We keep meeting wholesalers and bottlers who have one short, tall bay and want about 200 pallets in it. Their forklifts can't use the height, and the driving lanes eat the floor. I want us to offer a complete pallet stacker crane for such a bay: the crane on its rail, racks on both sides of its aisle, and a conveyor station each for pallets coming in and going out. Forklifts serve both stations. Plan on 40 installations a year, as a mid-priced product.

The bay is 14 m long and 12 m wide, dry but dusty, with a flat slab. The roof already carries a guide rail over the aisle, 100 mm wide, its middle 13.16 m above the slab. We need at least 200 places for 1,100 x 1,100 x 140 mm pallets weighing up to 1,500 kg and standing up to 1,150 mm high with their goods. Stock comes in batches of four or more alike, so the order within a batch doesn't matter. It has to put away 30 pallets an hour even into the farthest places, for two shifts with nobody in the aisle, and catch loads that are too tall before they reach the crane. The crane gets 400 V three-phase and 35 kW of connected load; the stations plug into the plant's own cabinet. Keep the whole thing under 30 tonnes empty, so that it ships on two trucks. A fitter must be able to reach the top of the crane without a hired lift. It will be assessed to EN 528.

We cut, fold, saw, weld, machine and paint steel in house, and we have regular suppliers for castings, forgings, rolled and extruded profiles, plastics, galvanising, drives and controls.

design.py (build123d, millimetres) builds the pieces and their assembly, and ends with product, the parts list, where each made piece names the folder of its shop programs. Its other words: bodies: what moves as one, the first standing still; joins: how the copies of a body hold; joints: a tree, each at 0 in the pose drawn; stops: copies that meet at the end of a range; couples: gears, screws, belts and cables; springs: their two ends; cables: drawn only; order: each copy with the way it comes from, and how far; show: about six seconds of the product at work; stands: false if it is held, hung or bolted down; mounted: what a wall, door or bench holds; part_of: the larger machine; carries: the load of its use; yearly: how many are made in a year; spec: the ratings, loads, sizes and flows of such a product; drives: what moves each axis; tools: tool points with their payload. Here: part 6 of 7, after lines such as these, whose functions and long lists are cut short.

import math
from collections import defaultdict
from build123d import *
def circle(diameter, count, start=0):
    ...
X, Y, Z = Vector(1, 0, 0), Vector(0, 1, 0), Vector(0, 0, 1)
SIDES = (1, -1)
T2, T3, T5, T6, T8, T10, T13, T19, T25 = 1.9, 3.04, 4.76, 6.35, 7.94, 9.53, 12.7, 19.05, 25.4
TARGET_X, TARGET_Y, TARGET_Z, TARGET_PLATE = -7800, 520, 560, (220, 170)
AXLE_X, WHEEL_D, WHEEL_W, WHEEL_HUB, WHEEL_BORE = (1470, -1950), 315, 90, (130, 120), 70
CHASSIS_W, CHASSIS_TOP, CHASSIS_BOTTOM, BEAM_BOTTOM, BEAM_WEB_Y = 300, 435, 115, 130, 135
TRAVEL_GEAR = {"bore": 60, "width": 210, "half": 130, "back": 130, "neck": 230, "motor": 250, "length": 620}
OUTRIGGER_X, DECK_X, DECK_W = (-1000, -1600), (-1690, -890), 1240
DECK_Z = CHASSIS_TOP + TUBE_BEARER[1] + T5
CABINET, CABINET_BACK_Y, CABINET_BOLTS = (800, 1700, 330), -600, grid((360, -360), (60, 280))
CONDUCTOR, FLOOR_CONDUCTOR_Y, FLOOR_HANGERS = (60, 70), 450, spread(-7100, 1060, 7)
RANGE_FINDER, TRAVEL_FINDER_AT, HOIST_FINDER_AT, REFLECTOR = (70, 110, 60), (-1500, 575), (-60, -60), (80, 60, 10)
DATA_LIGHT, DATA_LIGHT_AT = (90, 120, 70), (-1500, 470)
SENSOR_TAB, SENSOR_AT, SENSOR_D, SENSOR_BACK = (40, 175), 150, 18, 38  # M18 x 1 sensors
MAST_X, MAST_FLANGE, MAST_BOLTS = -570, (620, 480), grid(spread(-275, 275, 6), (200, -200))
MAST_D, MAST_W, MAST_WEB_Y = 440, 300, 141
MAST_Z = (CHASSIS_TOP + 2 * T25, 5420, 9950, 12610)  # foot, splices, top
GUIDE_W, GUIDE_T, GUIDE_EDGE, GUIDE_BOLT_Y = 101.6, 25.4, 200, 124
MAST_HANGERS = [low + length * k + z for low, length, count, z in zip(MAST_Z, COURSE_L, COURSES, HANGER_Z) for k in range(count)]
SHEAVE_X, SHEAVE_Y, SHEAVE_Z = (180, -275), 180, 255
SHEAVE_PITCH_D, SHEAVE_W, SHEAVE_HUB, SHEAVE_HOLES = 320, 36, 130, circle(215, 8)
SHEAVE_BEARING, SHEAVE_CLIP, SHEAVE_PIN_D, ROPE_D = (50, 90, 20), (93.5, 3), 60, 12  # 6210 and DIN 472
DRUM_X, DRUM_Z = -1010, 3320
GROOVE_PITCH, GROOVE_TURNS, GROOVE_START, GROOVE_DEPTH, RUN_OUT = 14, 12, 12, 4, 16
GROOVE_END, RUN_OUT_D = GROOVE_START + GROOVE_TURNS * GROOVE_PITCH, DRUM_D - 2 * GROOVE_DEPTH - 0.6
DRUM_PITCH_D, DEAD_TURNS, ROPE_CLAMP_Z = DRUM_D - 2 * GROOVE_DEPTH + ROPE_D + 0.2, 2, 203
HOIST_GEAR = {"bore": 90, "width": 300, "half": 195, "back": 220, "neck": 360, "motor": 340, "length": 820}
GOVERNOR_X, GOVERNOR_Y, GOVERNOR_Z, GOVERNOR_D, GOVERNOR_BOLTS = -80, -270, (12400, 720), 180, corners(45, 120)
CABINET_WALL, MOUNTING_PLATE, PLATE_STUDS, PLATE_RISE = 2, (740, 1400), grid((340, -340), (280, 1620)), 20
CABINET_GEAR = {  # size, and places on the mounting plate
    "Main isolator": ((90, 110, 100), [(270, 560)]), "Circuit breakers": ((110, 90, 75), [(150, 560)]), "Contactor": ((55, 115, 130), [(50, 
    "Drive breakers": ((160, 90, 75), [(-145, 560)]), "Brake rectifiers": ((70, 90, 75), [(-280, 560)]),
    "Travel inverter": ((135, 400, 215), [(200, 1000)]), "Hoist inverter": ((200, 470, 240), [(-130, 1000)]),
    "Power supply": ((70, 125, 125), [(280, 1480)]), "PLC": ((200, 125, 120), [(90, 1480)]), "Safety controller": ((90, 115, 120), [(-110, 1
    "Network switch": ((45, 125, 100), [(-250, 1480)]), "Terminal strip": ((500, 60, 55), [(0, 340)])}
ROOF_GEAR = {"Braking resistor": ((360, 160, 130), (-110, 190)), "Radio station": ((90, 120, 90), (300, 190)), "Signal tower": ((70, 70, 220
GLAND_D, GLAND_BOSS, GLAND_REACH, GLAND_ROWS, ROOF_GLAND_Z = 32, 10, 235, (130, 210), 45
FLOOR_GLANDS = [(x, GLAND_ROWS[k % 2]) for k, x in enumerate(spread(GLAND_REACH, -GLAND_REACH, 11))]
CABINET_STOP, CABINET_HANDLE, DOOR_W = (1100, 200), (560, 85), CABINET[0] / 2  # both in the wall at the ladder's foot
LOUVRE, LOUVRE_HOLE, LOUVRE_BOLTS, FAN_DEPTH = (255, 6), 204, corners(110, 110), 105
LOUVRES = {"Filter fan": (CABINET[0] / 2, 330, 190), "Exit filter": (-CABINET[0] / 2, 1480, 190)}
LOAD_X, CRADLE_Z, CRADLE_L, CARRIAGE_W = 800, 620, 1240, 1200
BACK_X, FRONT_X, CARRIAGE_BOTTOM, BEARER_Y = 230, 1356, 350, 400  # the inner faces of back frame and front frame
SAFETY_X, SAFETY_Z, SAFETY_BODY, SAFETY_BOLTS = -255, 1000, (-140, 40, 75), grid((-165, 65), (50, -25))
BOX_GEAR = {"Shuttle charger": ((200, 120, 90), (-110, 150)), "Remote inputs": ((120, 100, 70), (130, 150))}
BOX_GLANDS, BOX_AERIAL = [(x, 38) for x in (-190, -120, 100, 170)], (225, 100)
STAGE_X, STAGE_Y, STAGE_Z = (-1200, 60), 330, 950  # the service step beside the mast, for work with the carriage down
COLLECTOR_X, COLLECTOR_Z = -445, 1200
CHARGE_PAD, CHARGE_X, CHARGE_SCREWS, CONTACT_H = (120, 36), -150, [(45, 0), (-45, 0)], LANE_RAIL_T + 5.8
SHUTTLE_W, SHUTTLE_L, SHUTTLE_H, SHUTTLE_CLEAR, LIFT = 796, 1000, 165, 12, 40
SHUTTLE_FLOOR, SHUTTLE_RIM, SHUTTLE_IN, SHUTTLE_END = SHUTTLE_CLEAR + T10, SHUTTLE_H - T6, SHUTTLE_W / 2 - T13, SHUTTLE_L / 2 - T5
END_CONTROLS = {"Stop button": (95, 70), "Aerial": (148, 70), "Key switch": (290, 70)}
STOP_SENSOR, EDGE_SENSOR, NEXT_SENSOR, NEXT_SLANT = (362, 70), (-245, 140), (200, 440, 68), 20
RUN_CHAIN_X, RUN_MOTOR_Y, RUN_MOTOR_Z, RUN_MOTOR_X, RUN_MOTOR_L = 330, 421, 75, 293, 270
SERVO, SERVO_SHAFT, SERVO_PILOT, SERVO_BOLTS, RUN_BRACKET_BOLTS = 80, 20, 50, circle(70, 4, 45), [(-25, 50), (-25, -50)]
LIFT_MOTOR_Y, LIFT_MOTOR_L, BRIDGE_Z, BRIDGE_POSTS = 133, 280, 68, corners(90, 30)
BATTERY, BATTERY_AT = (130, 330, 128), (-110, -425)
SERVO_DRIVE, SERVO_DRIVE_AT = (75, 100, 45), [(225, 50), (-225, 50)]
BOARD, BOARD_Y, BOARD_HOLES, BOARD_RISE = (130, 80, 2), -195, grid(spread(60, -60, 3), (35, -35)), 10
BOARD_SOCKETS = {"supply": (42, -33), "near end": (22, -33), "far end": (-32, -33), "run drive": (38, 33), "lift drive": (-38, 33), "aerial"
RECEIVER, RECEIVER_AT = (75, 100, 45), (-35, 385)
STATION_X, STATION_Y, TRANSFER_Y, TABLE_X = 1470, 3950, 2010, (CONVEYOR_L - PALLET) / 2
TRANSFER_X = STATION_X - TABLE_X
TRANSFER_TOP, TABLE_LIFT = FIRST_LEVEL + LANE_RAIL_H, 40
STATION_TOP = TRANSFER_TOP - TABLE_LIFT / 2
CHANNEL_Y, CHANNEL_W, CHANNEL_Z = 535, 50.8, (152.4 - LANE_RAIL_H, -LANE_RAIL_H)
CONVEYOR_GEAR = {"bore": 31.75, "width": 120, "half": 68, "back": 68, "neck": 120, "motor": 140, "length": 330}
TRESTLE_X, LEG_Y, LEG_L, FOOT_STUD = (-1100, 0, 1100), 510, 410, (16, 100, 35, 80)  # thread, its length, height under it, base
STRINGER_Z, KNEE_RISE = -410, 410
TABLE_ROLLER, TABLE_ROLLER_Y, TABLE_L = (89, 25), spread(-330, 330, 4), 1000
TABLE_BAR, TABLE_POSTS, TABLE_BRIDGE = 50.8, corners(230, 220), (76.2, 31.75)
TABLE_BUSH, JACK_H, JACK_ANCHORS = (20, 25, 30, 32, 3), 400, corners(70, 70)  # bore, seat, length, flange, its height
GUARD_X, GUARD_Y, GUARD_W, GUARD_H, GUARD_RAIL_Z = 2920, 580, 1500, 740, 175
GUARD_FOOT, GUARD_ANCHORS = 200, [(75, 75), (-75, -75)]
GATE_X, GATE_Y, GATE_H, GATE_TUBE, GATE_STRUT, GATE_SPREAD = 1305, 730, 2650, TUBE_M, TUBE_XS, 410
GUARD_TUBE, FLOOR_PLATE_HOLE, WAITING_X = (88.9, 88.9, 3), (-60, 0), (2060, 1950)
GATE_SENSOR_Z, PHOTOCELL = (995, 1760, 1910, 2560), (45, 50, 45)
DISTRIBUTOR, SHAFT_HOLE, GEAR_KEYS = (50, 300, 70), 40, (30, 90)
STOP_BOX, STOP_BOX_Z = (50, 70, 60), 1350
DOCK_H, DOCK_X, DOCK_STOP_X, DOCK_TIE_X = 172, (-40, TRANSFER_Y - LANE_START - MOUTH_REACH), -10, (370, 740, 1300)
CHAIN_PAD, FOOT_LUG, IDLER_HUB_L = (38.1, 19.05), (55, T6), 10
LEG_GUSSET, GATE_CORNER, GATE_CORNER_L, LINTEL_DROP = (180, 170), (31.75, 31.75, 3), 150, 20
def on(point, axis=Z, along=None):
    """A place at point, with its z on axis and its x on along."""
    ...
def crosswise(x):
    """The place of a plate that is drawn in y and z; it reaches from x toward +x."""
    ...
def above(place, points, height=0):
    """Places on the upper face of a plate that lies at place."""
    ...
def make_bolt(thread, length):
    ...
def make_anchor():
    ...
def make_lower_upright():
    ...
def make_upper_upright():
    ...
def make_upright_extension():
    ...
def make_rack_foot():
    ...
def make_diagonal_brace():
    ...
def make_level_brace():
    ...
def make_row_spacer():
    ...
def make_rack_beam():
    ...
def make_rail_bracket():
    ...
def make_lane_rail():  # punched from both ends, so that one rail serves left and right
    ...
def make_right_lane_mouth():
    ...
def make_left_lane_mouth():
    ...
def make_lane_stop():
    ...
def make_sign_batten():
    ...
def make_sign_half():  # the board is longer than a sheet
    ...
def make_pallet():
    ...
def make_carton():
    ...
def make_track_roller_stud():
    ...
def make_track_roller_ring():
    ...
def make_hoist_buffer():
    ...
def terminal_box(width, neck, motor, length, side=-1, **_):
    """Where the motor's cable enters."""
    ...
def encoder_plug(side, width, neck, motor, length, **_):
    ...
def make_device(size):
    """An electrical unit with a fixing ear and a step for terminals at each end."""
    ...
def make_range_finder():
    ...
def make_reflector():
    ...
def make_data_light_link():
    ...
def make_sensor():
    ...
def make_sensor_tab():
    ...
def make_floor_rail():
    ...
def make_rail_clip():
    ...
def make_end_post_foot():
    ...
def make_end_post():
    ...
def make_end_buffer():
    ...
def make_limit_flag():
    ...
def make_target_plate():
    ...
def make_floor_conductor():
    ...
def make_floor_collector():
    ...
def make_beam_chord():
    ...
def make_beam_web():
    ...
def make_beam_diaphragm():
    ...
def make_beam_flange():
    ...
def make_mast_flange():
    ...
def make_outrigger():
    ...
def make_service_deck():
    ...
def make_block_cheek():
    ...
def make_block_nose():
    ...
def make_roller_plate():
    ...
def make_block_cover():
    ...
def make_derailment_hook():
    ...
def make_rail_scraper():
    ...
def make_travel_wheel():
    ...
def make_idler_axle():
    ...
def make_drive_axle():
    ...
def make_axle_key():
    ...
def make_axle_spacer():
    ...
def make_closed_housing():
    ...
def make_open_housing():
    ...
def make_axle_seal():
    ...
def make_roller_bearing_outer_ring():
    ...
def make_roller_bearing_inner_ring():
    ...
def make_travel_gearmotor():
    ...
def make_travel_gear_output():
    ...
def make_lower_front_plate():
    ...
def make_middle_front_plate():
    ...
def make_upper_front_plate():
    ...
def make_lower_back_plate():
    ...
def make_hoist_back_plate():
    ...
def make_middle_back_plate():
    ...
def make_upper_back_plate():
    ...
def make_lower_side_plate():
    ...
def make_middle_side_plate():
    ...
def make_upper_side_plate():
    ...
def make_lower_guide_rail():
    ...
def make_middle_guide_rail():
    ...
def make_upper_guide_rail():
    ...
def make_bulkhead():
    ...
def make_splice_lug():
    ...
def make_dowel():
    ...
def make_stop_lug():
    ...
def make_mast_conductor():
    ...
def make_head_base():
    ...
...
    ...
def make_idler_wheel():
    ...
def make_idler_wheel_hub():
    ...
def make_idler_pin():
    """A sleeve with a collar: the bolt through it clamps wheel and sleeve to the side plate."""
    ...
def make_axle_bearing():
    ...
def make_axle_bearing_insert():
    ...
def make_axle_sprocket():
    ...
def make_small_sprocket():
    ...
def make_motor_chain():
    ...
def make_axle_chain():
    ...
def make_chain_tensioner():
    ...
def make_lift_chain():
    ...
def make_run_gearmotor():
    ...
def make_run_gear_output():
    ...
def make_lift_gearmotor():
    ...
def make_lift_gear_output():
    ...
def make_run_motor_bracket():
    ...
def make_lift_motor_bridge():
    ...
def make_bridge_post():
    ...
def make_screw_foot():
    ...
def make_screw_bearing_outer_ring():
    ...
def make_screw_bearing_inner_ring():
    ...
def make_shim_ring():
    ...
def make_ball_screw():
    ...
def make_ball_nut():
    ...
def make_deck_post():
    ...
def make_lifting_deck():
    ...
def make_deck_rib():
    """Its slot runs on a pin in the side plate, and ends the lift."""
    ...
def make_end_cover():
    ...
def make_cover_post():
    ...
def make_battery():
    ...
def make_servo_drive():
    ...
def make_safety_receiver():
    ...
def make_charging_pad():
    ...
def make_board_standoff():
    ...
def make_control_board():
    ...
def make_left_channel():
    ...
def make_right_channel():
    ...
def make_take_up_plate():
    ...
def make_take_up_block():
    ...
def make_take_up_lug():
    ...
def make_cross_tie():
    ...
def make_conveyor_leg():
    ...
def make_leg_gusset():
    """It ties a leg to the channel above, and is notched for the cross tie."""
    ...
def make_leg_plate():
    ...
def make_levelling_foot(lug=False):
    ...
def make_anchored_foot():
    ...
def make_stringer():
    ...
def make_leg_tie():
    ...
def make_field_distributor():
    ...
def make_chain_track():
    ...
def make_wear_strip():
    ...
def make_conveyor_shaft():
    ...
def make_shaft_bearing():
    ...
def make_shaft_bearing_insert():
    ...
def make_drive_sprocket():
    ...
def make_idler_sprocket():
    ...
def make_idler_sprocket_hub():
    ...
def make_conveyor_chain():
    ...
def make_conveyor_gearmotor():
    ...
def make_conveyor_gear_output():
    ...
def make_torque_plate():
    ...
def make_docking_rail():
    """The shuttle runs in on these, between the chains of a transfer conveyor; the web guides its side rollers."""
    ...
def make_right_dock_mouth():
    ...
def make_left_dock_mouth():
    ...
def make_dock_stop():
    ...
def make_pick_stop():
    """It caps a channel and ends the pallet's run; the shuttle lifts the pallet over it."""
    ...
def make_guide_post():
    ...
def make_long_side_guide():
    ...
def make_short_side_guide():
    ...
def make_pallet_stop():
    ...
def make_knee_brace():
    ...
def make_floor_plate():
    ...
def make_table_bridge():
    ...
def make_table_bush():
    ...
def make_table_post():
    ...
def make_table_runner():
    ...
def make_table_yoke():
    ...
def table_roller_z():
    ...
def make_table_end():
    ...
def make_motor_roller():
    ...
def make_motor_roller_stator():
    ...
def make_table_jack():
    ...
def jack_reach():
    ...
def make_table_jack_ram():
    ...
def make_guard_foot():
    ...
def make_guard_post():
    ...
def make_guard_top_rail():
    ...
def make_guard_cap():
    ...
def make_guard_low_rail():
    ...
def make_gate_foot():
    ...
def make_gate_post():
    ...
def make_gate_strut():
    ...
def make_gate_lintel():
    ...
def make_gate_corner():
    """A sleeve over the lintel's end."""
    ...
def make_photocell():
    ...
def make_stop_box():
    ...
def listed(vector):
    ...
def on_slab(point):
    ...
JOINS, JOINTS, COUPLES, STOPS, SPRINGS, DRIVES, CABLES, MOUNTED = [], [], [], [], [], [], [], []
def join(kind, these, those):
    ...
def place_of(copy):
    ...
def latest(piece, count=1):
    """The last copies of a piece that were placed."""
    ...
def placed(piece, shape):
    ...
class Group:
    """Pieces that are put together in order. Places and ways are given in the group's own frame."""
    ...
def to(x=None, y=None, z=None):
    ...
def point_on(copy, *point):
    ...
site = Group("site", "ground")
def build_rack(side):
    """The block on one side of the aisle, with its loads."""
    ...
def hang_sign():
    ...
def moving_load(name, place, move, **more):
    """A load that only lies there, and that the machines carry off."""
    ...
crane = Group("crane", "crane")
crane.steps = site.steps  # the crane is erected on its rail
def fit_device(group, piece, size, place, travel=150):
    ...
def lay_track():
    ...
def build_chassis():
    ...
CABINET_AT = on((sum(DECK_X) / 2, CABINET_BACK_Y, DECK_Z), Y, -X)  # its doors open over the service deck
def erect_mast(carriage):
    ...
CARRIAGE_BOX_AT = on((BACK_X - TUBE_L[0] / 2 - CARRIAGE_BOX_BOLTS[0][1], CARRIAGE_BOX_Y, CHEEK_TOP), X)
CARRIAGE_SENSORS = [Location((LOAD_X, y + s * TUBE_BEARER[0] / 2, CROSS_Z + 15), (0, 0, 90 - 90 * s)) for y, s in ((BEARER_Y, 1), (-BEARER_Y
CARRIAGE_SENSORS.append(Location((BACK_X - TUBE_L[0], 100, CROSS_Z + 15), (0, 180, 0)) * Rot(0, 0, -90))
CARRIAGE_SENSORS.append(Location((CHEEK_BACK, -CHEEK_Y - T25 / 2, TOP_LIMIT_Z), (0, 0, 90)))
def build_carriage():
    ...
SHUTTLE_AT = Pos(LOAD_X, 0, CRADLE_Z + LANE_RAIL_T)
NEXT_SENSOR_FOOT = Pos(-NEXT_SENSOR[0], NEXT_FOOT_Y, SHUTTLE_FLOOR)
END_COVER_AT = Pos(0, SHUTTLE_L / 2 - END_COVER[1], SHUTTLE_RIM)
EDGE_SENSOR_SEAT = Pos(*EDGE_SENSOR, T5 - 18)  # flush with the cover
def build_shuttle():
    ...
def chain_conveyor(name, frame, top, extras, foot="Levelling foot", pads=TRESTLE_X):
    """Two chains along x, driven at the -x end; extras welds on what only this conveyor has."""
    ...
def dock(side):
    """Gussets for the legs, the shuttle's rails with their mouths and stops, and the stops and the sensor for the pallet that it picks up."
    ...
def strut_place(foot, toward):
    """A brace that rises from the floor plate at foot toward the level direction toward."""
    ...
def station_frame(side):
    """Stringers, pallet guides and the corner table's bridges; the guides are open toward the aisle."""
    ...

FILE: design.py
def corner_table(name, y):
    base = Pos(TRANSFER_X, y, 0)
    jack = site.unit({"Table jack": None, "Table jack ram": name}, base, travel=600)
    site.drive_anchors(above(base, JACK_ANCHORS, T13))
    table, bottom = Group(name, name, base * Pos(0, 0, STATION_TOP)), CHANNEL_Z[1] + TABLE_BUSH[4]
    runners = table.put("Table runner", [Pos(0, v, bottom) for _, v in TABLE_POSTS[:2]], weld=table.put("Table yoke", Pos(0, 0, bottom)))
    table.put("Table end", [Rot(0, 0, turn) * crosswise(TABLE_L / 2) for turn in (0, 180)], weld=runners)
    for k, v in enumerate(TABLE_ROLLER_Y, 1):
        axis = on((0, v, table_roller_z()), X)
        roller = table.unit({"Motor roller stator": None, "Motor roller": table.hinge(f"{name} roller {k}", axis)}, axis, Z)
        DRIVES.append({"joint": f"{name} roller {k}", "by": roller, "rated": 18, "peak": 35, "speed": 320, "brake": True})
    table.screw("Bolt", 12, 30, [on((s * (TABLE_L / 2 + T13), v, table_roller_z()), X * s) for s in SIDES for v in TABLE_ROLLER_Y])
    site.slide(name, name, (TRANSFER_X, y, jack_reach()), Z, (0, TABLE_LIFT))
    DRIVES.append({"joint": name, "by": jack, "rated": 20000, "peak": 25000, "speed": 15, "brake": True})
    return table, runners


def end_guard(name, y):
    guard = Group(name + " guard", "ground", Pos(GUARD_X, y, 0))
    feet = [Pos(0, s * GUARD_Y, 0) for s in SIDES]
    plates = guard.put("Guard foot", feet)
    posts = guard.put("Guard post", [foot * Pos(0, 0, T6) for foot in feet])
    toes = [foot * Pos(-GUARD_TUBE[0] / 2 - KNEE_RISE, 0, 0) for foot in feet]
    pads = guard.put("Floor plate", toes)
    braces = guard.put("Knee brace", [strut_place(toe.position, X) for toe in toes], -X)
    join("weld", posts + braces + braces, plates + pads + posts)
    guard.put("Guard low rail", on((0, GUARD_TUBE[0] / 2 - GUARD_Y, GUARD_RAIL_Z), Y), X, weld=posts)
    ends = [on((0, s * (GUARD_W / 2 - T3), GUARD_H - GUARD_TUBE[1] / 2), Y * s) for s in SIDES]
    guard.put("Guard cap", ends, weld=guard.put("Guard top rail", ends[1] * Rot(180, 0, 0), Z, weld=posts))
    site.take(guard)
    site.anchor(plates, GUARD_ANCHORS, T6)
    site.anchor(pads, [FLOOR_PLATE_HOLE], T6)


def gate_sensors(y):
    return [[on((GATE_X, y + s * (GATE_Y - GATE_TUBE[1] / 2), z), -Y * s, X * s) for z in GATE_SENSOR_Z] for s in SIDES]


def checking_gate(name, y):
    gate, posts, feet = Group(name + " gate", "ground"), [], []
    for s in SIDES:
        feet.append(Location((GATE_X, y + s * GATE_Y, 0), (0, 0, -90 * s)))
        posts += gate.put("Gate post", feet[-1] * Rot(0, 0, -90), weld=gate.put("Gate foot", feet[-1]))
        for way in SIDES:
            feet.append(Location((GATE_X - way * GATE_SPREAD, y + s * GATE_Y, 0), (0, 0, 90 - 90 * way)))
            gate.put("Gate foot", feet[-1], -Z, weld=gate.put("Gate strut", strut_place(feet[-1].position, X * way), -X * way, weld=posts[-1:]))
    lintel = Group(name + " lintel", "ground", Pos(GATE_X, y, GATE_H - LINTEL_DROP))
    ends = [on((0, s * (GATE_Y - GATE_TUBE[1] / 2), 0), -Y * s) for s in SIDES]
    join("weld", posts, lintel.put("Gate corner", [end * Location((0, 0, GATE_CORNER_L), (180, 0, 0)) for end in ends], travel=200, weld=lintel.put("Gate lintel", ends[1])))
    gate.take(lintel)
    for place in sum(gate_sensors(y), []):
        fit_device(gate, "Photocell", PHOTOCELL, place)
    box = on((GATE_X - GATE_TUBE[0] / 2, y + math.copysign(GATE_Y, y), STOP_BOX_Z), -X, -Y)
    fit_device(gate, "Stop box", STOP_BOX, box)
    gate.put("Stop button", box * Pos(0, 0, STOP_BOX[2]), travel=60)
    site.take(gate)
    site.anchor(latest("Gate foot", len(feet)), [FLOOR_PLATE_HOLE], T6)


def wire_station(side, table):
    y, hub = side * STATION_Y, latest("Field distributor")[0]
    x, _, z = point_on(hub, 0, 0, 20)

    def socket(end, u, v, reach, lead=-80):
        """The last of a route, into the distributor's end."""
        return to(y=y + end * (DISTRIBUTOR[1] / 2 + reach)), to(x=x + lead), to(z=z + v), to(x=x + u), to(y=y + end * DISTRIBUTOR[1] / 2)

    transfer, station = (point_on(motor, *terminal_box(**CONVEYOR_GEAR)) for motor in latest("Conveyor gearmotor", 2))
    site.cable(10, station, to(z=5), *socket(1, 15, 20, 0, 90)[1:])
    site.cable(10, transfer, to(z=5), to(x=TRANSFER_X + 400), *socket(-side, 0, 20, 130))
    site.cable(10, point_on(latest("Table jack")[0], 40, -210, 182), to(x=TRANSFER_X + 150), to(z=5), *socket(-1, 15, 20, 160))
    for stator, v in zip(latest("Motor roller stator", 4), TABLE_ROLLER_Y[::-1]):
        spindle = point_on(stator, 0, -TABLE_ROLLER[1] / 2, TABLE_L / 2 - 12)
        site.cable(7, spindle, to(z=z - 80), *socket(1 if v > 0 else -1, -15, abs(v) / 20, 70 + abs(v) / 10))
        CABLES[-1]["through"][0][0] = table  # this end rises with the table
    for end, cells in zip(SIDES, gate_sensors(y)):
        tops, feet = ([(cell * Pos(0, v * PHOTOCELL[1] / 2, 14)).position for cell in cells] for v in SIDES)
        for top, foot in zip(tops, feet[1:]):
            site.cable(5, top, foot)
        site.cable(5, feet[0], to(z=10), *socket(end, 8, 0, 40))
    site.cable(5, point_on(latest("Stop box")[0], 18 * side, -STOP_BOX[1] / 2, 8), to(z=10), *socket(side, -2, 0, 60))
    site.cable(5, point_on(latest("Sensor")[0], 0, 0, -SENSOR_BACK), to(x=TRANSFER_X + 640), to(z=3), to(y=side * (TRANSFER_Y + 400)), to(x=TRANSFER_X + 440), *socket(-side, -2, 0, 60))
    if side > 0:
        head = point_on("Data light link-1", 0, -DATA_LIGHT[1] / 2, 20)
        site.cable(6, head, to(z=10), to(x=TARGET_X + 200), to(y=TRAVEL_FINDER_AT[1]), to(x=120), *socket(-1, 18, 0, 115))


def build_stations():
    for name, s in (("infeed", -1), ("outfeed", 1)):
        y = s * STATION_Y
        end_guard(name, y)
        table, runners = corner_table(name + " table", y)
        chain_conveyor(name, Location((STATION_X, y, 0), (0, 0, 180)), STATION_TOP, station_frame(-s))
        chains = latest("Conveyor chain", 2)
        site.anchor(latest("Floor plate"), [FLOOR_PLATE_HOLE], T6)
        site.take(table)
        site.screw("Bolt", 16, 70, [Pos(TRANSFER_X, y, jack_reach() + TABLE_BAR)], table.body)
        posts = site.put("Table post", above(Pos(TRANSFER_X, y, jack_reach()), TABLE_POSTS), -Z, 110, table.body)
        STOPS.append({"joint": table.body, "at": 0, "between": runners[:1] + latest("Table bush")})
        STOPS.append({"joint": table.body, "at": TABLE_LIFT, "between": posts[:1] + latest("Table bridge")})
        checking_gate(name, y)
        chain_conveyor(name + " transfer", Location((TRANSFER_X, s * TRANSFER_Y, 0), (0, 0, -90 * s)), TRANSFER_TOP, dock(s), "Anchored foot", TRESTLE_X + DOCK_TIE_X[:-1])
        site.drive_anchors([place_of(foot) * Pos(FOOT_LUG[0], 0, FOOT_LUG[1]) for foot in latest("Anchored foot", 2 * len(TRESTLE_X))])
        if s < 0:
            moving_load("arriving load", Pos(WAITING_X[0], y, STATION_TOP), X * (TRANSFER_X - WAITING_X[0]))
        else:
            site.put("Pallet", Pos(WAITING_X[1], y, STATION_TOP), rests=chains)
        wire_station(s, table.body)


lay_track()
build_chassis()
erect_mast(build_carriage())
build_shuttle()
build_stations()
build_rack(1)
build_rack(-1)
hang_sign()


# ---------------------------------------------------------------- Ropes and cables


def rope(diameter, *through):
    CABLES.append({"d": diameter, "finish": "blackened steel", "through": [[body, on_slab(point), listed(way)] for body, point, way in through]})


def round_pulley(x, y, z, diameter, *angles):
    """Points of a rope that runs anticlockwise, seen from -y, round a pulley on the crane."""
    return [("crane", Vector(x, y, z) + X.rotate(Axis.Y, -angle) * diameter / 2, Z.rotate(Axis.Y, -angle)) for angle in angles]


def reeve_ropes():
    for s, socket in zip(SIDES, latest("Wedge socket", 2)[::-1]):
        end = point_on(socket, 0, 150, 0)
        drum = Vector(DRUM_X - DRUM_PITCH_D / 2, s * (GROOVE_END - DEAD_TURNS * GROOVE_PITCH), DRUM_Z)
        over = [point for x, start in zip(SHEAVE_X, (0, 90)) for point in round_pulley(MAST_X + x, s * SHEAVE_Y, MAST_Z[-1] + SHEAVE_Z, SHEAVE_PITCH_D, start, start + 45, start + 90)]
        fall = (drum - over[-1][1]).normalized()
        rope(ROPE_D, ("equaliser", end, Z), ("carriage", end + Z * 200, Z), *over, ("crane", drum - fall * 200, fall), ("drum", drum, fall))
    grip, x = point_on("Rope grip-1", 0, 0, 8), MAST_X + GOVERNOR_X
    pulleys = [point for z, start in zip(GOVERNOR_Z, (0, 180)) for point in round_pulley(x, GOVERNOR_Y, z, GOVERNOR_D, *range(start, start + 181, 45))]
    rope(6, ("safety gear", grip + Z * 35, Z), *pulleys, ("safety gear", grip - Z * 35, Z))

def wire_cabinet():
    cabinet, level = Group("cabinet wiring", "crane", CABINET_AT), PLATE_RISE + T3 + 12

    def edge(device):
        """The height of a device's upper (+) or lower (-) terminals."""
        size, points = CABINET_GEAR[device[:-1]]
        return points[0][1] + size[1] / 2 * (1 if device[-1] == "+" else -1)

    links = [  # diameter, from, to, and the way as x, y, x, ...
        # Live while the isolator is on
        (14, "Terminal strip+", "Main isolator-", 240), (10, "Main isolator+", "Circuit breakers+", 250, 660, 170),
        (8, "Circuit breakers-", "Terminal strip+", 130), (6, "Circuit breakers-", "Power supply-", 190, 470, 330, 1340, 265),
        # Cut by both contactors: drives and brakes
        (10, "Main isolator+", "Contactor+", 290, 675, 65), (10, "Contactor-", "Contactor-", 65, 455, -35), (10, "Contactor+", "Drive breakers+", -35, 660, -120),
        (10, "Drive breakers-", "Hoist inverter-", -130, 465, -56), (8, "Drive breakers-", "Travel inverter-", -85, 435, 86, 730, 160),
        (5, "Drive breakers-", "Brake rectifiers-", -210, 480, -260),
        # To motors, encoders and brakes
        (10, "Travel inverter-", "Terminal strip+", 215), (6, "Travel inverter-", "Terminal strip+", 215),
        (12, "Hoist inverter-", "Terminal strip+", -145, 710, -235), (6, "Hoist inverter-", "Terminal strip+", -185, 725, -235),
        (5, "Brake rectifiers-", "Terminal strip+", -300, 430, -246),
        # 24 V and data
        (5, "Power supply+", "PLC+", 255, 1580, 120), (5, "Power supply+", "Safety controller+", 268, 1590, -90), (5, "Power supply+", "Network switch+", 295, 1600, -240),
        (6, "PLC-", "Network switch-", 20, 1370, -232), (6, "Network switch-", "Hoist inverter+", -260, 1300, -200), (6, "Hoist inverter+", "Travel inverter+", -60, 1275, 150),
        (6, "Network switch-", "Terminal strip+", -268, 1330, -345, 405, -200), (5, "PLC-", "Brake rectifiers+", 0, 1385, -300),
        # Stop circuit
        (6, "Safety controller-", "Terminal strip+", -85, 1340, 15), (6, "Safety controller+", "Network switch+", -140, 1575, -232),
        (5, "Safety controller-", "Contactor+", -93, 1330, 35), (5, "Safety controller-", "Contactor+", -100, 1320, -5),
        (5, "Safety controller-", "Hoist inverter+", -120), (5, "Safety controller-", "Travel inverter+", -75, 1355, 180), (5, "Safety controller-", "Brake rectifiers+", -150, 1360, -290)]
    for k, (diameter, start, end, x, *way) in enumerate(links):
        cabinet.cable(diameter, (x, edge(start), level + 11 * (k % 3)), *[to(x=v) if n % 2 else to(y=v) for n, v in enumerate(way)], to(y=edge(end)))
    cabinet.cable(5, (CABINET[0] / 2 - 47, *CABINET_STOP), to(x=320), to(y=1350), to(x=-140), to(z=level), to(y=edge("Safety controller-")))
    cabinet.cable(5, Vector(LOUVRES["Filter fan"]) - X * FAN_DEPTH, to(x=190), to(y=400), to(z=level + 22), to(y=edge("Terminal strip+")))
    for diameter, device, offset, y, z, x, end in ((9, "Braking resistor", -5, 1635, 175, -180, "Hoist inverter+"), (9, "Braking resistor", 5, 1650, 160, 215, "Travel inverter+"),
                                                   (6, "Radio station", 0, 1665, 90, -262, "Network switch+"), (5, "Signal tower", 0, 1625, 85, 150, "PLC+")):
        size, (u, depth) = ROOF_GEAR[device]
        cabinet.cable(diameter, (u + offset, CABINET[1] + 58, depth - size[1] / 2), to(z=ROOF_GLAND_Z), to(y=y), to(z=z), to(x=x), to(y=edge(end)))

    def gland(k):
        """From the terminal strip down through the cabinet's floor and the deck."""
        x, z = FLOOR_GLANDS[k]
        return [cabinet.point(point) for point in ((x, edge("Terminal strip-"), level + 12), (x, 240, level + 12), (x, 80, z), (x, 0, z))]

    side, under_deck, clear = -MAST_W / 2, to(z=CHASSIS_TOP + 20), DECK_X[1] + 50
    motor, encoder = point_on("Travel gearmotor-1", *terminal_box(side=1, **TRAVEL_GEAR)), point_on("Travel gearmotor-1", *encoder_plug(1, **TRAVEL_GEAR))
    crane.cable(16, *gland(0), to(z=400), to(x=DECK_X[0] - 22), to(z=motor.Z), to(y=motor.Y), motor, finish="orange plastic")
    crane.cable(8, *gland(1), to(z=415), to(x=AXLE_X[1] + 60), to(z=encoder.Z), to(y=60), to(x=AXLE_X[1] + 150, y=150), to(y=encoder.Y), encoder, finish="green plastic")
    for k, size, (x, y) in ((2, RANGE_FINDER, TRAVEL_FINDER_AT), (3, DATA_LIGHT, DATA_LIGHT_AT)):
        crane.cable(6, *gland(k), under_deck, to(y=200), to(x=x + 45 * (k + 1), y=400), to(y=DECK_W / 2 + 6), to(z=DECK_Z + 25), to(y=y), to(x=x + size[1] / 2))
    crane.cable(20, *gland(4), to(z=410), to(y=side - 20, z=CHASSIS_TOP + 20), to(y=40 - side), to(y=FLOOR_CONDUCTOR_Y, z=300), to(x=OUTRIGGER_X[1] + 15))
    limit = point_on("Sensor-1", 0, 0, -SENSOR_BACK)
    crane.cable(5, *gland(5), under_deck, to(y=limit.Y), to(x=limit.X), limit)
    crane.cable(12, *gland(6), to(z=380), to(x=clear - 20), to(z=550), to(y=8 - side), to(z=640), to(x=MAST_X), to(z=MAST_HANGERS[0] - 80))
    crane.cable(6, *gland(7), to(z=390), to(x=clear), to(z=980), to(y=side - 5), to(x=MAST_X - 200), to(z=GOVERNOR_Z[0] + 65), to(x=MAST_X + GOVERNOR_X - 30))
    motor, encoder = point_on("Hoist gearmotor-1", *terminal_box(**HOIST_GEAR)), point_on("Hoist gearmotor-1", *encoder_plug(-1, **HOIST_GEAR))
    crane.cable(20, *gland(8), to(z=402), to(x=MAST_X - 170), to(z=950), to(y=side - 12), to(z=motor.Z - 220), to(y=motor.Y, z=motor.Z), motor, finish="orange plastic")
    crane.cable(8, *gland(9), to(z=415), to(x=MAST_X - 145), to(z=920), to(y=side - 6), to(z=encoder.Z), to(x=MAST_X - 250), to(y=encoder.Y), encoder, finish="green plastic")
    crane.cable(6, *gland(10), to(z=425), to(x=clear + 20), to(y=side - 25), to(x=HOIST_FINDER_AT[0] - 100), to(x=HOIST_FINDER_AT[0], z=CHASSIS_TOP + 25),
                to(y=HOIST_FINDER_AT[1] - RANGE_FINDER[1] / 2))


reeve_ropes()
wire_cabinet()

def wire_carriage():
    car, box = Group("carriage wiring", "carriage"), Group("box wiring", "carriage", CARRIAGE_BOX_AT)
    (charger, (charger_x, row)), (inputs, (inputs_x, _)) = BOX_GEAR.values()
    box.cable(5, (charger_x + 60, row + charger[1] / 2, 40), to(y=245), to(x=inputs_x - 30), to(y=row + inputs[1] / 2))

    def gland(k, u=0, v=0):
        x, y = BOX_GLANDS[k]
        return [box.point(point) for point in ((x + u, row - (inputs if x > 0 else charger)[1] / 2, 53 - v), (x + u, y + v, 53 - v), (x + u, y + v, -10))]

    collector = point_on("Carriage collector-1", MAST_X - COLLECTOR_X, 0, 30)
    car.cable(12, *gland(0), to(x=-90), to(y=305), to(z=collector.Z), to(x=collector.X), collector)
    car.cable(8, *gland(1), to(x=-45), to(z=1350), to(y=STAGE_Y - 12), to(z=CRADLE_Z - 125), to(x=LOAD_X + CHARGE_X), to(y=BEARER_Y), to(z=CRADLE_Z))
    *watching, low, high = [(tab * Pos(0, SENSOR_AT, -SENSOR_BACK)).position for tab in CARRIAGE_SENSORS]
    leads = circle(12, 5)
    for plug, (u, v) in zip(watching, leads):
        across = [to(z=CRADLE_Z + 100), to(y=-300)] if plug.Y < 0 else []
        car.cable(5, *gland(3, u, v), to(x=-28 - v), *across, to(z=CRADLE_Z - 102), to(x=plug.X), to(y=plug.Y), plug)
    for pin, (u, v) in zip(latest("Stop pin drive", 2), leads[3:]):
        plug = point_on(pin, -27, 0, 60)
        across = [to(z=CRADLE_Z + 110), to(y=-310)] if plug.Y < 0 else []
        car.cable(5, *gland(3, u, v), to(x=-28 - v), *across, to(z=CRADLE_Z - 108), to(x=plug.X - 120), to(y=math.copysign(BEARER_Y + 60, plug.Y)), to(z=plug.Z), to(y=plug.Y), plug)
    switches = [Vector(SAFETY_X + SAFETY_BODY[1], s * (GUIDE_EDGE - 20), SAFETY_Z) for s in SIDES]
    for plug, (u, v) in zip([point_on("Load pin-1", 0, 0, 25)] + switches, leads):
        car.cable(5, *gland(2, u, v), to(x=-28 - u), to(y=125 - v), to(z=plug.Z), to(y=plug.Y), plug)
    car.cable(5, *gland(2, *leads[3]), to(x=-24), to(y=low.Y), to(z=low.Z + 200), low)
    car.cable(5, *gland(2, *leads[4]), to(x=-20), to(y=high.Y - 20), to(z=high.Z - 30), to(x=high.X + 100), to(x=high.X, y=high.Y), high)
    box.cable(4, (box_aerial() * Pos(0, 0, -47)).position, to(y=row), to(z=40), to(x=inputs_x + inputs[0] / 2))


wire_carriage()

def wire_shuttle():
    shuttle, low = Group("shuttle wiring", "shuttle", SHUTTLE_AT), SHUTTLE_FLOOR + 12
    (battery_x, battery_y), (drive_x, drive_y) = BATTERY_AT, SERVO_DRIVE_AT[0]
    outlet, inlet, back, front = battery_x + BATTERY[1] / 2, battery_x - BATTERY[1] / 2, drive_y - SERVO_DRIVE[1] / 2, drive_y + SERVO_DRIVE[1] / 2

    def socket(name, offset=0):
        return BOARD_SOCKETS[name][0] + offset, BOARD_Y + BOARD_SOCKETS[name][1], SHUTTLE_FLOOR + BOARD_RISE + BOARD[2] + 7

    shuttle.cable(8, (CHARGE_X, BEARER_Y, SHUTTLE_CLEAR), to(z=85), to(y=-340), to(x=inlet - 32), to(y=battery_y + 25), to(x=inlet), finish="red plastic")
    shuttle.cable(4, socket("supply"), to(z=85), to(x=90), to(y=battery_y + 55), to(x=outlet), finish="red plastic")
    for s, name in zip(SIDES, ("run drive", "lift drive")):
        shuttle.cable(8, (outlet, battery_y + 40 - 10 * s, low), to(x=125 + 10 * s), to(y=-60), to(x=s * (drive_x - 15)), to(y=back), finish="red plastic")
        shuttle.cable(5, socket(name), to(z=66), to(x=s * (drive_x - 30)), to(y=back - 70), to(y=back - 30, z=low + 12), to(y=back))
    for diameter, step, finish in ((8, 0, "orange plastic"), (5, 16, "green plastic")):  # motor and brake; encoder
        shuttle.cable(diameter, (drive_x - 12 - step, front, low), to(y=front + 32 - step / 2), to(x=150 - step), to(z=RUN_MOTOR_Z + 47), to(y=370 - step),
                      to(x=RUN_MOTOR_X - RUN_MOTOR_L + 61 - step), to(y=RUN_MOTOR_Y - 14), finish=finish)
        shuttle.cable(diameter, (-drive_x - 12 - step, back, low), to(y=LIFT_MOTOR_Y - LIFT_MOTOR_L + 61 - step), to(z=BRIDGE_Z + T6 + SERVO / 2), to(x=-SERVO / 2 - 14), finish=finish)

    def receiver(u, v):
        return RECEIVER_AT[0] + u, RECEIVER_AT[1] + v, SHUTTLE_FLOOR + RECEIVER[2]

    def reach(s, *points):
        """The last of a route to the far end (s = 1), or to the same place at the near end."""
        return [to(x=s * points[0][0]), *[(s * x, s * y, z) for x, y, z in points]]

    def panel(s, u, z, tail):
        return reach(s, (-u, 425, high), (-u, 425, z), (-u, SHUTTLE_END - tail, z))

    high, slanted = 100, [(NEXT_SENSOR_FOOT * next_sensor_seat() * Pos(0, 0, -SENSOR_BACK - lead)).position for lead in (30, 0)]
    edge = (END_COVER_AT * EDGE_SENSOR_SEAT * Pos(0, 0, -SENSOR_BACK)).position
    for s, name in zip(SIDES, ("far end", "near end")):
        ends = (reach(s, (slanted[0].X, slanted[0].Y, high), *slanted), reach(s, (edge.X, 400, high), (edge.X, 440, high - 15), (edge.X, edge.Y, high - 15), edge),
                panel(s, *STOP_SENSOR, SENSOR_BACK))
        for k, end in enumerate(ends):
            way = [to(x=-127 - 6 * k), to(y=262 - 6 * k)] if s > 0 else [to(y=6 * k - 272)]
            shuttle.cable(4, socket(name, -7.5 * s * (k - 1)), to(z=high), *way, *end)
    (stop, aerial, key), (near_stop, near_aerial, near_key) = ([panel(s, *point, 47 - T5) for point in END_CONTROLS.values()] for s in SIDES)
    shuttle.cable(4, socket("aerial"), to(z=high - 8), to(y=-240), to(y=-278, z=high), *near_aerial)
    for v, end in ((8, stop), (0, aerial)):
        shuttle.cable(4, receiver(-28, v), to(z=high), *end)
    shuttle.cable(4, receiver(-28, -28), to(z=high), to(y=326), *key)
    for k, end in enumerate((near_stop, near_key)):
        shuttle.cable(4, receiver(-12 + 8 * k, -28), to(z=high), to(y=280 - 6 * k), to(x=6 * k - 121), to(y=6 * k - 290), *end)
    shuttle.cable(4, socket("receiver"), to(z=high), to(x=-109), to(y=268), to(x=receiver(4, -28)[0]), to(y=receiver(4, -28)[1]), receiver(4, -28))
    for s in SIDES:  # safe torque off
        shuttle.cable(4, receiver(20 * s, -28), to(z=high), to(y=318), to(x=s * (drive_x - 32)), to(y=drive_y), to(z=SHUTTLE_FLOOR + SERVO_DRIVE[2]))


wire_shuttle()

if __name__ == "__main__":
    assembly = Compound(children=[
        *placed("Floor rail", make_floor_rail()),  # Floor rail
        *placed("Rail clip", make_rail_clip()),  # Rail clip
        *placed("Anchor", make_anchor()),  # Anchor
        *placed("Floor conductor", make_floor_conductor()),  # Floor conductor
        *placed("End post foot", make_end_post_foot()),  # End post foot
        *placed("End post", make_end_post()),  # End post
        *placed("End buffer", make_end_buffer()),  # End buffer
        *placed("Limit flag", make_limit_flag()),  # Limit flag
        *placed("Guard foot", make_guard_foot()),  # Guard foot
        *placed("Guard post", make_guard_post()),  # Guard post
        *placed("Target plate", make_target_plate()),  # Target plate
        *placed("Reflector", make_reflector()),  # Reflector
        *placed("Data light link", make_data_light_link()),  # Data light link
        *placed("Beam chord", make_beam_chord()),  # Beam chord
        *placed("Beam web", make_beam_web()),  # Beam web
        *placed("Beam diaphragm", make_beam_diaphragm()),  # Beam diaphragm
        *placed("Beam flange", make_beam_flange()),  # Beam flange
        *placed("Mast flange", make_mast_flange()),  # Mast flange
        *placed("Outrigger", make_outrigger()),  # Outrigger
        *placed("Service deck", make_service_deck()),  # Service deck
        *placed("Sensor tab", make_sensor_tab()),  # Sensor tab
        *placed("Sensor", make_sensor()),  # Sensor
        *placed("Range finder", make_range_finder()),  # Range finder
        *placed("Roller plate", make_roller_plate()),  # Roller plate
        *placed("Block cheek", make_block_cheek()),  # Block cheek
        *placed("Block nose", make_block_nose()),  # Block nose
        *placed("Track roller stud", make_track_roller_stud()),  # Track roller stud
        *placed("Track roller ring", make_track_roller_ring()),  # Track roller ring
        *placed("Travel wheel", make_travel_wheel()),  # Travel wheel
        *placed("Idler axle", make_idler_axle()),  # Idler axle
        *placed("Axle key", make_axle_key()),  # Axle key
        *placed("Axle spacer", make_axle_spacer()),  # Axle spacer
        *placed("Roller bearing outer ring", make_roller_bearing_outer_ring()),  # Roller bearing outer ring
        *placed("Roller bearing inner ring", make_roller_bearing_inner_ring()),  # Roller bearing inner ring
        *placed("Closed housing", make_closed_housing()),  # Closed housing
        *placed("Block cover", make_block_cover()),  # Block cover
        *placed("Drive axle", make_drive_axle()),  # Drive axle
        *placed("Open housing", make_open_housing()),  # Open housing
        *placed("Axle seal", make_axle_seal()),  # Axle seal
        *placed("Travel gearmotor", make_travel_gearmotor()),  # Travel gearmotor
        *placed("Travel gear output", make_travel_gear_output()),  # Travel gear output
        *placed("Derailment hook", make_derailment_hook()),  # Derailment hook
        *placed("Rail scraper", make_rail_scraper()),  # Rail scraper
        *placed("Side beam", make_side_beam()),  # Side beam
        *placed("Back post", make_back_post()),  # Back post
        *placed("Front leg", make_front_leg()),  # Front leg
        *placed("Front beam", make_front_beam()),  # Front beam
        *placed("Back beam", make_back_beam()),  # Back beam
        *placed("Cradle bearer", make_cradle_bearer()),  # Cradle bearer
        *placed("Carriage cheek", make_carriage_cheek()),  # Carriage cheek
        *placed("Yoke plate", make_yoke_plate()),  # Yoke plate
        *placed("Edge roller lug", make_edge_roller_lug()),  # Edge roller lug
        *placed("Reflector arm", make_reflector_arm()),  # Reflector arm
        *placed("Cradle stool", make_cradle_stool()),  # Cradle stool
        *placed("Stage bearer", make_stage_bearer()),  # Stage bearer
        *placed("Stage floor", make_stage_floor()),  # Stage floor
        *placed("Stage hoop", make_guard_hoop()),  # Stage hoop
        *placed("Stage knee rail", make_knee_rail()),  # Stage knee rail
        *placed("Equaliser", make_equaliser()),  # Equaliser
        *placed("Wedge socket", make_wedge_socket()),  # Wedge socket
        *placed("Load pin", make_load_pin()),  # Load pin
        *placed("Safety gear", make_safety_gear()),  # Safety gear
        *placed("Safety cam", make_safety_cam()),  # Safety cam
        *placed("Safety screw", make_safety_screw()),  # Safety screw
        *placed("Far safety gear", make_far_safety_gear()),  # Far safety gear
        *placed("Far safety cam", make_far_safety_cam()),  # Far safety cam
        *placed("Safety tie", make_safety_tie()),  # Safety tie
        *placed("Safety shaft", make_safety_shaft()),  # Safety shaft
        *placed("Safety lever", make_safety_lever()),  # Safety lever
        *placed("Rope grip", make_rope_grip()),  # Rope grip
        *placed("Spring pin", make_spring_pin()),  # Spring pin
        *placed("Hold-off spring", make_hold_off_spring()),  # Hold-off spring
        *placed("Cradle rail", make_cradle_rail()),  # Cradle rail
        *placed("Right cradle mouth", make_right_cradle_mouth()),  # Right cradle mouth
        *placed("Left cradle mouth", make_left_cradle_mouth()),  # Left cradle mouth
        *placed("Stop pin drive", make_stop_pin_drive()),  # Stop pin drive
        *placed("Stop pin", make_stop_pin()),  # Stop pin
        *placed("Grommet", make_grommet()),  # Grommet
        *placed("Charging contact", make_charging_contact()),  # Charging contact
        *placed("Carriage box", make_carriage_box()),  # Carriage box
        *placed("Cable gland", make_cable_gland()),  # Cable gland
        *placed("Shuttle charger", make_device(BOX_GEAR["Shuttle charger"][0])),  # Shuttle charger
        *placed("Remote inputs", make_device(BOX_GEAR["Remote inputs"][0])),  # Remote inputs
        *placed("Carriage box door", make_carriage_box_door()),  # Carriage box door
        *placed("Back panel", make_back_panel()),  # Back panel
        *placed("Lower back plate", make_lower_back_plate()),  # Lower back plate
        *placed("Lower side plate", make_lower_side_plate()),  # Lower side plate
        *placed("Hoist back plate", make_hoist_back_plate()),  # Hoist back plate
        *placed("Bulkhead", make_bulkhead()),  # Bulkhead
        *placed("Lower front plate", make_lower_front_plate()),  # Lower front plate
        *placed("Splice lug", make_splice_lug()),  # Splice lug
        *placed("Dowel", make_dowel()),  # Dowel
        *placed("Lower guide rail", make_lower_guide_rail()),  # Lower guide rail
        *placed("Hoist buffer", make_hoist_buffer()),  # Hoist buffer
        *placed("Middle back plate", make_middle_back_plate()),  # Middle back plate
        *placed("Middle side plate", make_middle_side_plate()),  # Middle side plate
        *placed("Middle front plate", make_middle_front_plate()),  # Middle front plate
        *placed("Middle guide rail", make_middle_guide_rail()),  # Middle guide rail
        *placed("Upper back plate", make_upper_back_plate()),  # Upper back plate
        *placed("Upper side plate", make_upper_side_plate()),  # Upper side plate
        *placed("Upper front plate", make_upper_front_plate()),  # Upper front plate
        *placed("Stop lug", make_stop_lug()),  # Stop lug
        *placed("Upper guide rail", make_upper_guide_rail()),  # Upper guide rail
        *placed("Head base", make_head_base()),  # Head base
        *placed("Head cheek", make_head_cheek()),  # Head cheek
        *placed("Head front", make_head_front()),  # Head front
        *placed("Rope guard", make_rope_guard()),  # Rope guard
        *placed("Head top", make_head_top()),  # Head top
        *placed("Sheave pin", make_sheave_pin()),  # Sheave pin
        *placed("Keeper plate", make_keeper_plate()),  # Keeper plate
        *placed("Sheave", make_sheave()),  # Sheave
        *placed("Sheave bearing outer ring", make_sheave_bearing_outer_ring()),  # Sheave bearing outer ring
        *placed("Sheave bearing inner ring", make_sheave_bearing_inner_ring()),  # Sheave bearing inner ring
        *placed("Sheave circlip", make_sheave_circlip()),  # Sheave circlip
        *placed("Pin cap", make_pin_cap()),  # Pin cap
        *placed("Top roller pin", make_top_roller_pin()),  # Top roller pin
        *placed("Top roller hub", make_top_roller_hub()),  # Top roller hub
        *placed("Top roller", make_top_roller()),  # Top roller
        *placed("End washer", make_end_washer()),  # End washer
        *placed("Hoist base", make_hoist_base()),  # Hoist base
        *placed("Gear cheek", make_gear_cheek()),  # Gear cheek
        *placed("Hoist gearmotor", make_hoist_gearmotor()),  # Hoist gearmotor
        *placed("Hoist gear output", make_hoist_gear_output()),  # Hoist gear output
        *placed("Drum", make_drum()),  # Drum
        *placed("Drum drive stub", make_drum_drive_stub()),  # Drum drive stub
        *placed("Hub key", make_hub_key()),  # Hub key
        *placed("Drum disc", make_drum_disc()),  # Drum disc
        *placed("Drum end stub", make_drum_end_stub()),  # Drum end stub
        *placed("Drum key", make_drum_key()),  # Drum key
        *placed("Right rope turns", make_right_rope_turns()),  # Right rope turns
        *placed("Left rope turns", make_left_rope_turns()),  # Left rope turns
        *placed("Rope clamp", make_rope_clamp()),  # Rope clamp
        *placed("Bearing cheek", make_bearing_cheek()),  # Bearing cheek
        *placed("Governor", make_governor()),  # Governor
        *placed("Governor pulley", make_governor_pulley()),  # Governor pulley
        *placed("Rope tensioner", make_rope_tensioner()),  # Rope tensioner
        *placed("Tension pulley", make_tension_pulley()),  # Tension pulley
        *placed("Mast conductor", make_mast_conductor()),  # Mast conductor
        *placed("Floor collector", make_floor_collector()),  # Floor collector
        *placed("Carriage collector", make_carriage_collector()),  # Carriage collector
        *placed("Ladder stile", make_ladder_stile()),  # Ladder stile
        *placed("Ladder rung", make_ladder_rung()),  # Ladder rung
        *placed("Standoff bar", make_standoff_bar()),  # Standoff bar
        *placed("Standoff", make_standoff()),  # Standoff
        *placed("Standoff foot", make_standoff_foot()),  # Standoff foot
        *placed("Stile extension", make_stile_extension()),  # Stile extension
        *placed("Fall arrest rail", make_fall_arrest_rail()),  # Fall arrest rail
        *placed("Platform back", make_platform_back()),  # Platform back
        *placed("Platform bearer", make_platform_bearer()),  # Platform bearer
        *placed("Platform floor", make_platform_floor()),  # Platform floor
        *placed("Guard hoop", make_guard_hoop()),  # Guard hoop
        *placed("Knee rail", make_knee_rail()),  # Knee rail
        *placed("Toe board", make_toe_board()),  # Toe board
        *placed("Platform gate hinge", make_platform_gate_hinge()),  # Platform gate hinge
        *placed("Platform gate", make_platform_gate()),  # Platform gate
        *placed("Cabinet", make_cabinet()),  # Cabinet
        *placed("Mounting plate", make_mounting_plate()),  # Mounting plate
        *placed("Stop button", make_stop_button()),  # Stop button
        *placed("Stop button nut", make_stop_button_nut()),  # Stop button nut
        *placed("Isolator handle", make_isolator_handle()),  # Isolator handle
        *placed("Main isolator", make_device(CABINET_GEAR["Main isolator"][0])),  # Main isolator
        *placed("Circuit breakers", make_device(CABINET_GEAR["Circuit breakers"][0])),  # Circuit breakers
        *placed("Contactor", make_device(CABINET_GEAR["Contactor"][0])),  # Contactor
        *placed("Drive breakers", make_device(CABINET_GEAR["Drive breakers"][0])),  # Drive breakers
        *placed("Brake rectifiers", make_device(CABINET_GEAR["Brake rectifiers"][0])),  # Brake rectifiers
        *placed("Travel inverter", make_device(CABINET_GEAR["Travel inverter"][0])),  # Travel inverter
        *placed("Hoist inverter", make_device(CABINET_GEAR["Hoist inverter"][0])),  # Hoist inverter
        *placed("Power supply", make_device(CABINET_GEAR["Power supply"][0])),  # Power supply
        *placed("PLC", make_device(CABINET_GEAR["PLC"][0])),  # PLC
        *placed("Safety controller", make_device(CABINET_GEAR["Safety controller"][0])),  # Safety controller
        *placed("Network switch", make_device(CABINET_GEAR["Network switch"][0])),  # Network switch
        *placed("Terminal strip", make_device(CABINET_GEAR["Terminal strip"][0])),  # Terminal strip
        *placed("Braking resistor", make_device(ROOF_GEAR["Braking resistor"][0])),  # Braking resistor
        *placed("Radio station", make_radio_station()),  # Radio station
        *placed("Signal tower", make_device(ROOF_GEAR["Signal tower"][0])),  # Signal tower
        *placed("Filter fan", make_filter_fan()),  # Filter fan
        *placed("Exit filter", make_exit_filter()),  # Exit filter
        *placed("Cabinet door", make_cabinet_door()),  # Cabinet door
        *placed("Shuttle floor", make_shuttle_floor()),  # Shuttle floor
        *placed("Charging pad", make_charging_pad()),  # Charging pad
        *placed("Shuttle axle", make_shuttle_axle()),  # Shuttle axle
        *placed("Small key", make_small_key()),  # Small key
        *placed("Axle sprocket", make_axle_sprocket()),  # Axle sprocket
        *placed("Set screw", make_set_screw()),  # Set screw
        *placed("Axle bearing", make_axle_bearing()),  # Axle bearing
        *placed("Axle bearing insert", make_axle_bearing_insert()),  # Axle bearing insert
        *placed("Shuttle side", make_shuttle_side()),  # Shuttle side
        *placed("Side roller lug", make_side_roller_lug()),  # Side roller lug
        *placed("Side roller stud", make_side_roller_stud()),  # Side roller stud
        *placed("Side roller ring", make_side_roller_ring()),  # Side roller ring
        *placed("Idler pin", make_idler_pin()),  # Idler pin
        *placed("Idler wheel hub", make_idler_wheel_hub()),  # Idler wheel hub
        *placed("Idler wheel", make_idler_wheel()),  # Idler wheel
        *placed("Drive wheel", make_drive_wheel()),  # Drive wheel
        *placed("Run motor bracket", make_run_motor_bracket()),  # Run motor bracket
        *placed("Run gearmotor", make_run_gearmotor()),  # Run gearmotor
        *placed("Run gear output", make_run_gear_output()),  # Run gear output
        *placed("Servo key", make_servo_key()),  # Servo key
        *placed("Small sprocket", make_small_sprocket()),  # Small sprocket
        *placed("Motor chain", make_motor_chain()),  # Motor chain
        *placed("Chain tensioner", make_chain_tensioner()),  # Chain tensioner
        *placed("Axle chain", make_axle_chain()),  # Axle chain
        *placed("Ball screw", make_ball_screw()),  # Ball screw
        *placed("Ball nut", make_ball_nut()),  # Ball nut
        *placed("Deck post", make_deck_post()),  # Deck post
        *placed("Shim ring", make_shim_ring()),  # Shim ring
        *placed("Screw bearing outer ring", make_screw_bearing_outer_ring()),  # Screw bearing outer ring
        *placed("Screw bearing inner ring", make_screw_bearing_inner_ring()),  # Screw bearing inner ring
        *placed("Screw foot", make_screw_foot()),  # Screw foot
        *placed("Lift motor bridge", make_lift_motor_bridge()),  # Lift motor bridge
        *placed("Lift gearmotor", make_lift_gearmotor()),  # Lift gearmotor
        *placed("Lift gear output", make_lift_gear_output()),  # Lift gear output
        *placed("Bridge post", make_bridge_post()),  # Bridge post
        *placed("Chain pad", make_chain_pad()),  # Chain pad
        *placed("Lift chain", make_lift_chain()),  # Lift chain
        *placed("Shuttle end", make_shuttle_end()),  # Shuttle end
        *placed("Bumper", make_bumper()),  # Bumper
        *placed("Aerial", make_aerial()),  # Aerial
        *placed("Key switch", make_key_switch()),  # Key switch
        *placed("Sensor bracket", make_sensor_bracket()),  # Sensor bracket
        *placed("Battery", make_battery()),  # Battery
        *placed("Servo drive", make_servo_drive()),  # Servo drive
        *placed("Safety receiver", make_safety_receiver()),  # Safety receiver
        *placed("Board standoff", make_board_standoff()),  # Board standoff
        *placed("Control board", make_control_board()),  # Control board
        *placed("Cover post", make_cover_post()),  # Cover post
        *placed("End cover", make_end_cover()),  # End cover
        *placed("Lifting deck", make_lifting_deck()),  # Lifting deck
        *placed("Deck rib", make_deck_rib()),  # Deck rib
        *placed("Floor plate", make_floor_plate()),  # Floor plate
        *placed("Knee brace", make_knee_brace()),  # Knee brace
        *placed("Guard low rail", make_guard_low_rail()),  # Guard low rail
        *placed("Guard top rail", make_guard_top_rail()),  # Guard top rail
        *placed("Guard cap", make_guard_cap()),  # Guard cap
        *placed("Table jack", make_table_jack()),  # Table jack
        *placed("Table jack ram", make_table_jack_ram()),  # Table jack ram
        *placed("Table yoke", make_table_yoke()),  # Table yoke
        *placed("Table runner", make_table_runner()),  # Table runner
        *placed("Table end", make_table_end()),  # Table end
        *placed("Motor roller stator", make_motor_roller_stator()),  # Motor roller stator
        *placed("Motor roller", make_motor_roller()),  # Motor roller
        *placed("Cross tie", make_cross_tie()),  # Cross tie
        *placed("Left channel", make_left_channel()),  # Left channel
        *placed("Chain track", make_chain_track()),  # Chain track
        *placed("Take-up plate", make_take_up_plate()),  # Take-up plate
        *placed("Take-up lug", make_take_up_lug()),  # Take-up lug
        *placed("Right channel", make_right_channel()),  # Right channel
        *placed("Conveyor leg", make_conveyor_leg()),  # Conveyor leg
        *placed("Leg plate", make_leg_plate()),  # Leg plate
        *placed("Torque plate", make_torque_plate()),  # Torque plate
        *placed("Leg tie", make_leg_tie()),  # Leg tie
        *placed("Stringer", make_stringer()),  # Stringer
        *placed("Guide post", make_guide_post()),  # Guide post
        *placed("Long side guide", make_long_side_guide()),  # Long side guide
        *placed("Short side guide", make_short_side_guide()),  # Short side guide
        *placed("Pallet stop", make_pallet_stop()),  # Pallet stop
        *placed("Table bridge", make_table_bridge()),  # Table bridge

        *placed("Table bush", make_table_bush()),  # Table bush
        *placed("Field distributor", make_field_distributor()),  # Field distributor
        *placed("Levelling foot", make_levelling_foot()),  # Levelling foot
        *placed("Wear strip", make_wear_strip()),  # Wear strip
        *placed("Conveyor gearmotor", make_conveyor_gearmotor()),  # Conveyor gearmotor
        *placed("Conveyor gear output", make_conveyor_gear_output()),  # Conveyor gear output
        *placed("Drive sprocket", make_drive_sprocket()),  # Drive sprocket
        *placed("Conveyor shaft", make_conveyor_shaft()),  # Conveyor shaft
        *placed("Shaft bearing", make_shaft_bearing()),  # Shaft bearing
        *placed("Shaft bearing insert", make_shaft_bearing_insert()),  # Shaft bearing insert
        *placed("Idler sprocket hub", make_idler_sprocket_hub()),  # Idler sprocket hub
        *placed("Idler sprocket", make_idler_sprocket()),  # Idler sprocket
        *placed("Take-up block", make_take_up_block()),  # Take-up block
        *placed("Conveyor chain", make_conveyor_chain()),  # Conveyor chain
        *placed("Table post", make_table_post()),  # Table post
        *placed("Gate foot", make_gate_foot()),  # Gate foot
        *placed("Gate post", make_gate_post()),  # Gate post
        *placed("Gate strut", make_gate_strut()),  # Gate strut
        *placed("Gate lintel", make_gate_lintel()),  # Gate lintel
        *placed("Gate corner", make_gate_corner()),  # Gate corner
        *placed("Photocell", make_photocell()),  # Photocell
        *placed("Stop box", make_stop_box()),  # Stop box
        *placed("Leg gusset", make_leg_gusset()),  # Leg gusset
        *placed("Docking rail", make_docking_rail()),  # Docking rail
        *placed("Right dock mouth", make_right_dock_mouth()),  # Right dock mouth
        *placed("Left dock mouth", make_left_dock_mouth()),  # Left dock mouth
        *placed("Dock stop", make_dock_stop()),  # Dock stop
        *placed("Pick stop", make_pick_stop()),  # Pick stop
        *placed("Pick sensor tab", make_sensor_tab()),  # Pick sensor tab
        *placed("Anchored foot", make_anchored_foot()),  # Anchored foot
        *placed("Pallet", make_pallet()),  # Pallet
        *placed("Carton", make_carton()),  # Carton
        *placed("Rack foot", make_rack_foot()),  # Rack foot
        *placed("Lower upright", make_lower_upright()),  # Lower upright
        *placed("Upper upright", make_upper_upright()),  # Upper upright
        *placed("Upright extension", make_upright_extension()),  # Upright extension
        *placed("Diagonal brace", make_diagonal_brace()),  # Diagonal brace
        *placed("Level brace", make_level_brace()),  # Level brace
        *placed("Row spacer", make_row_spacer()),  # Row spacer
        *placed("Rack beam", make_rack_beam()),  # Rack beam
        *placed("Rail bracket", make_rail_bracket()),  # Rail bracket
        *placed("Lane rail", make_lane_rail()),  # Lane rail
        *placed("Right lane mouth", make_right_lane_mouth()),  # Right lane mouth
        *placed("Left lane mouth", make_left_lane_mouth()),  # Left lane mouth
        *placed("Lane stop", make_lane_stop()),  # Lane stop
        *placed("Sign batten", make_sign_batten()),  # Sign batten
        *placed("Sign half", make_sign_half()),  # Sign half
        *placed("Bolt M6x16", make_bolt(6, 16)),  # Bolt M6x16
        *placed("Bolt M6x35", make_bolt(6, 35)),  # Bolt M6x35
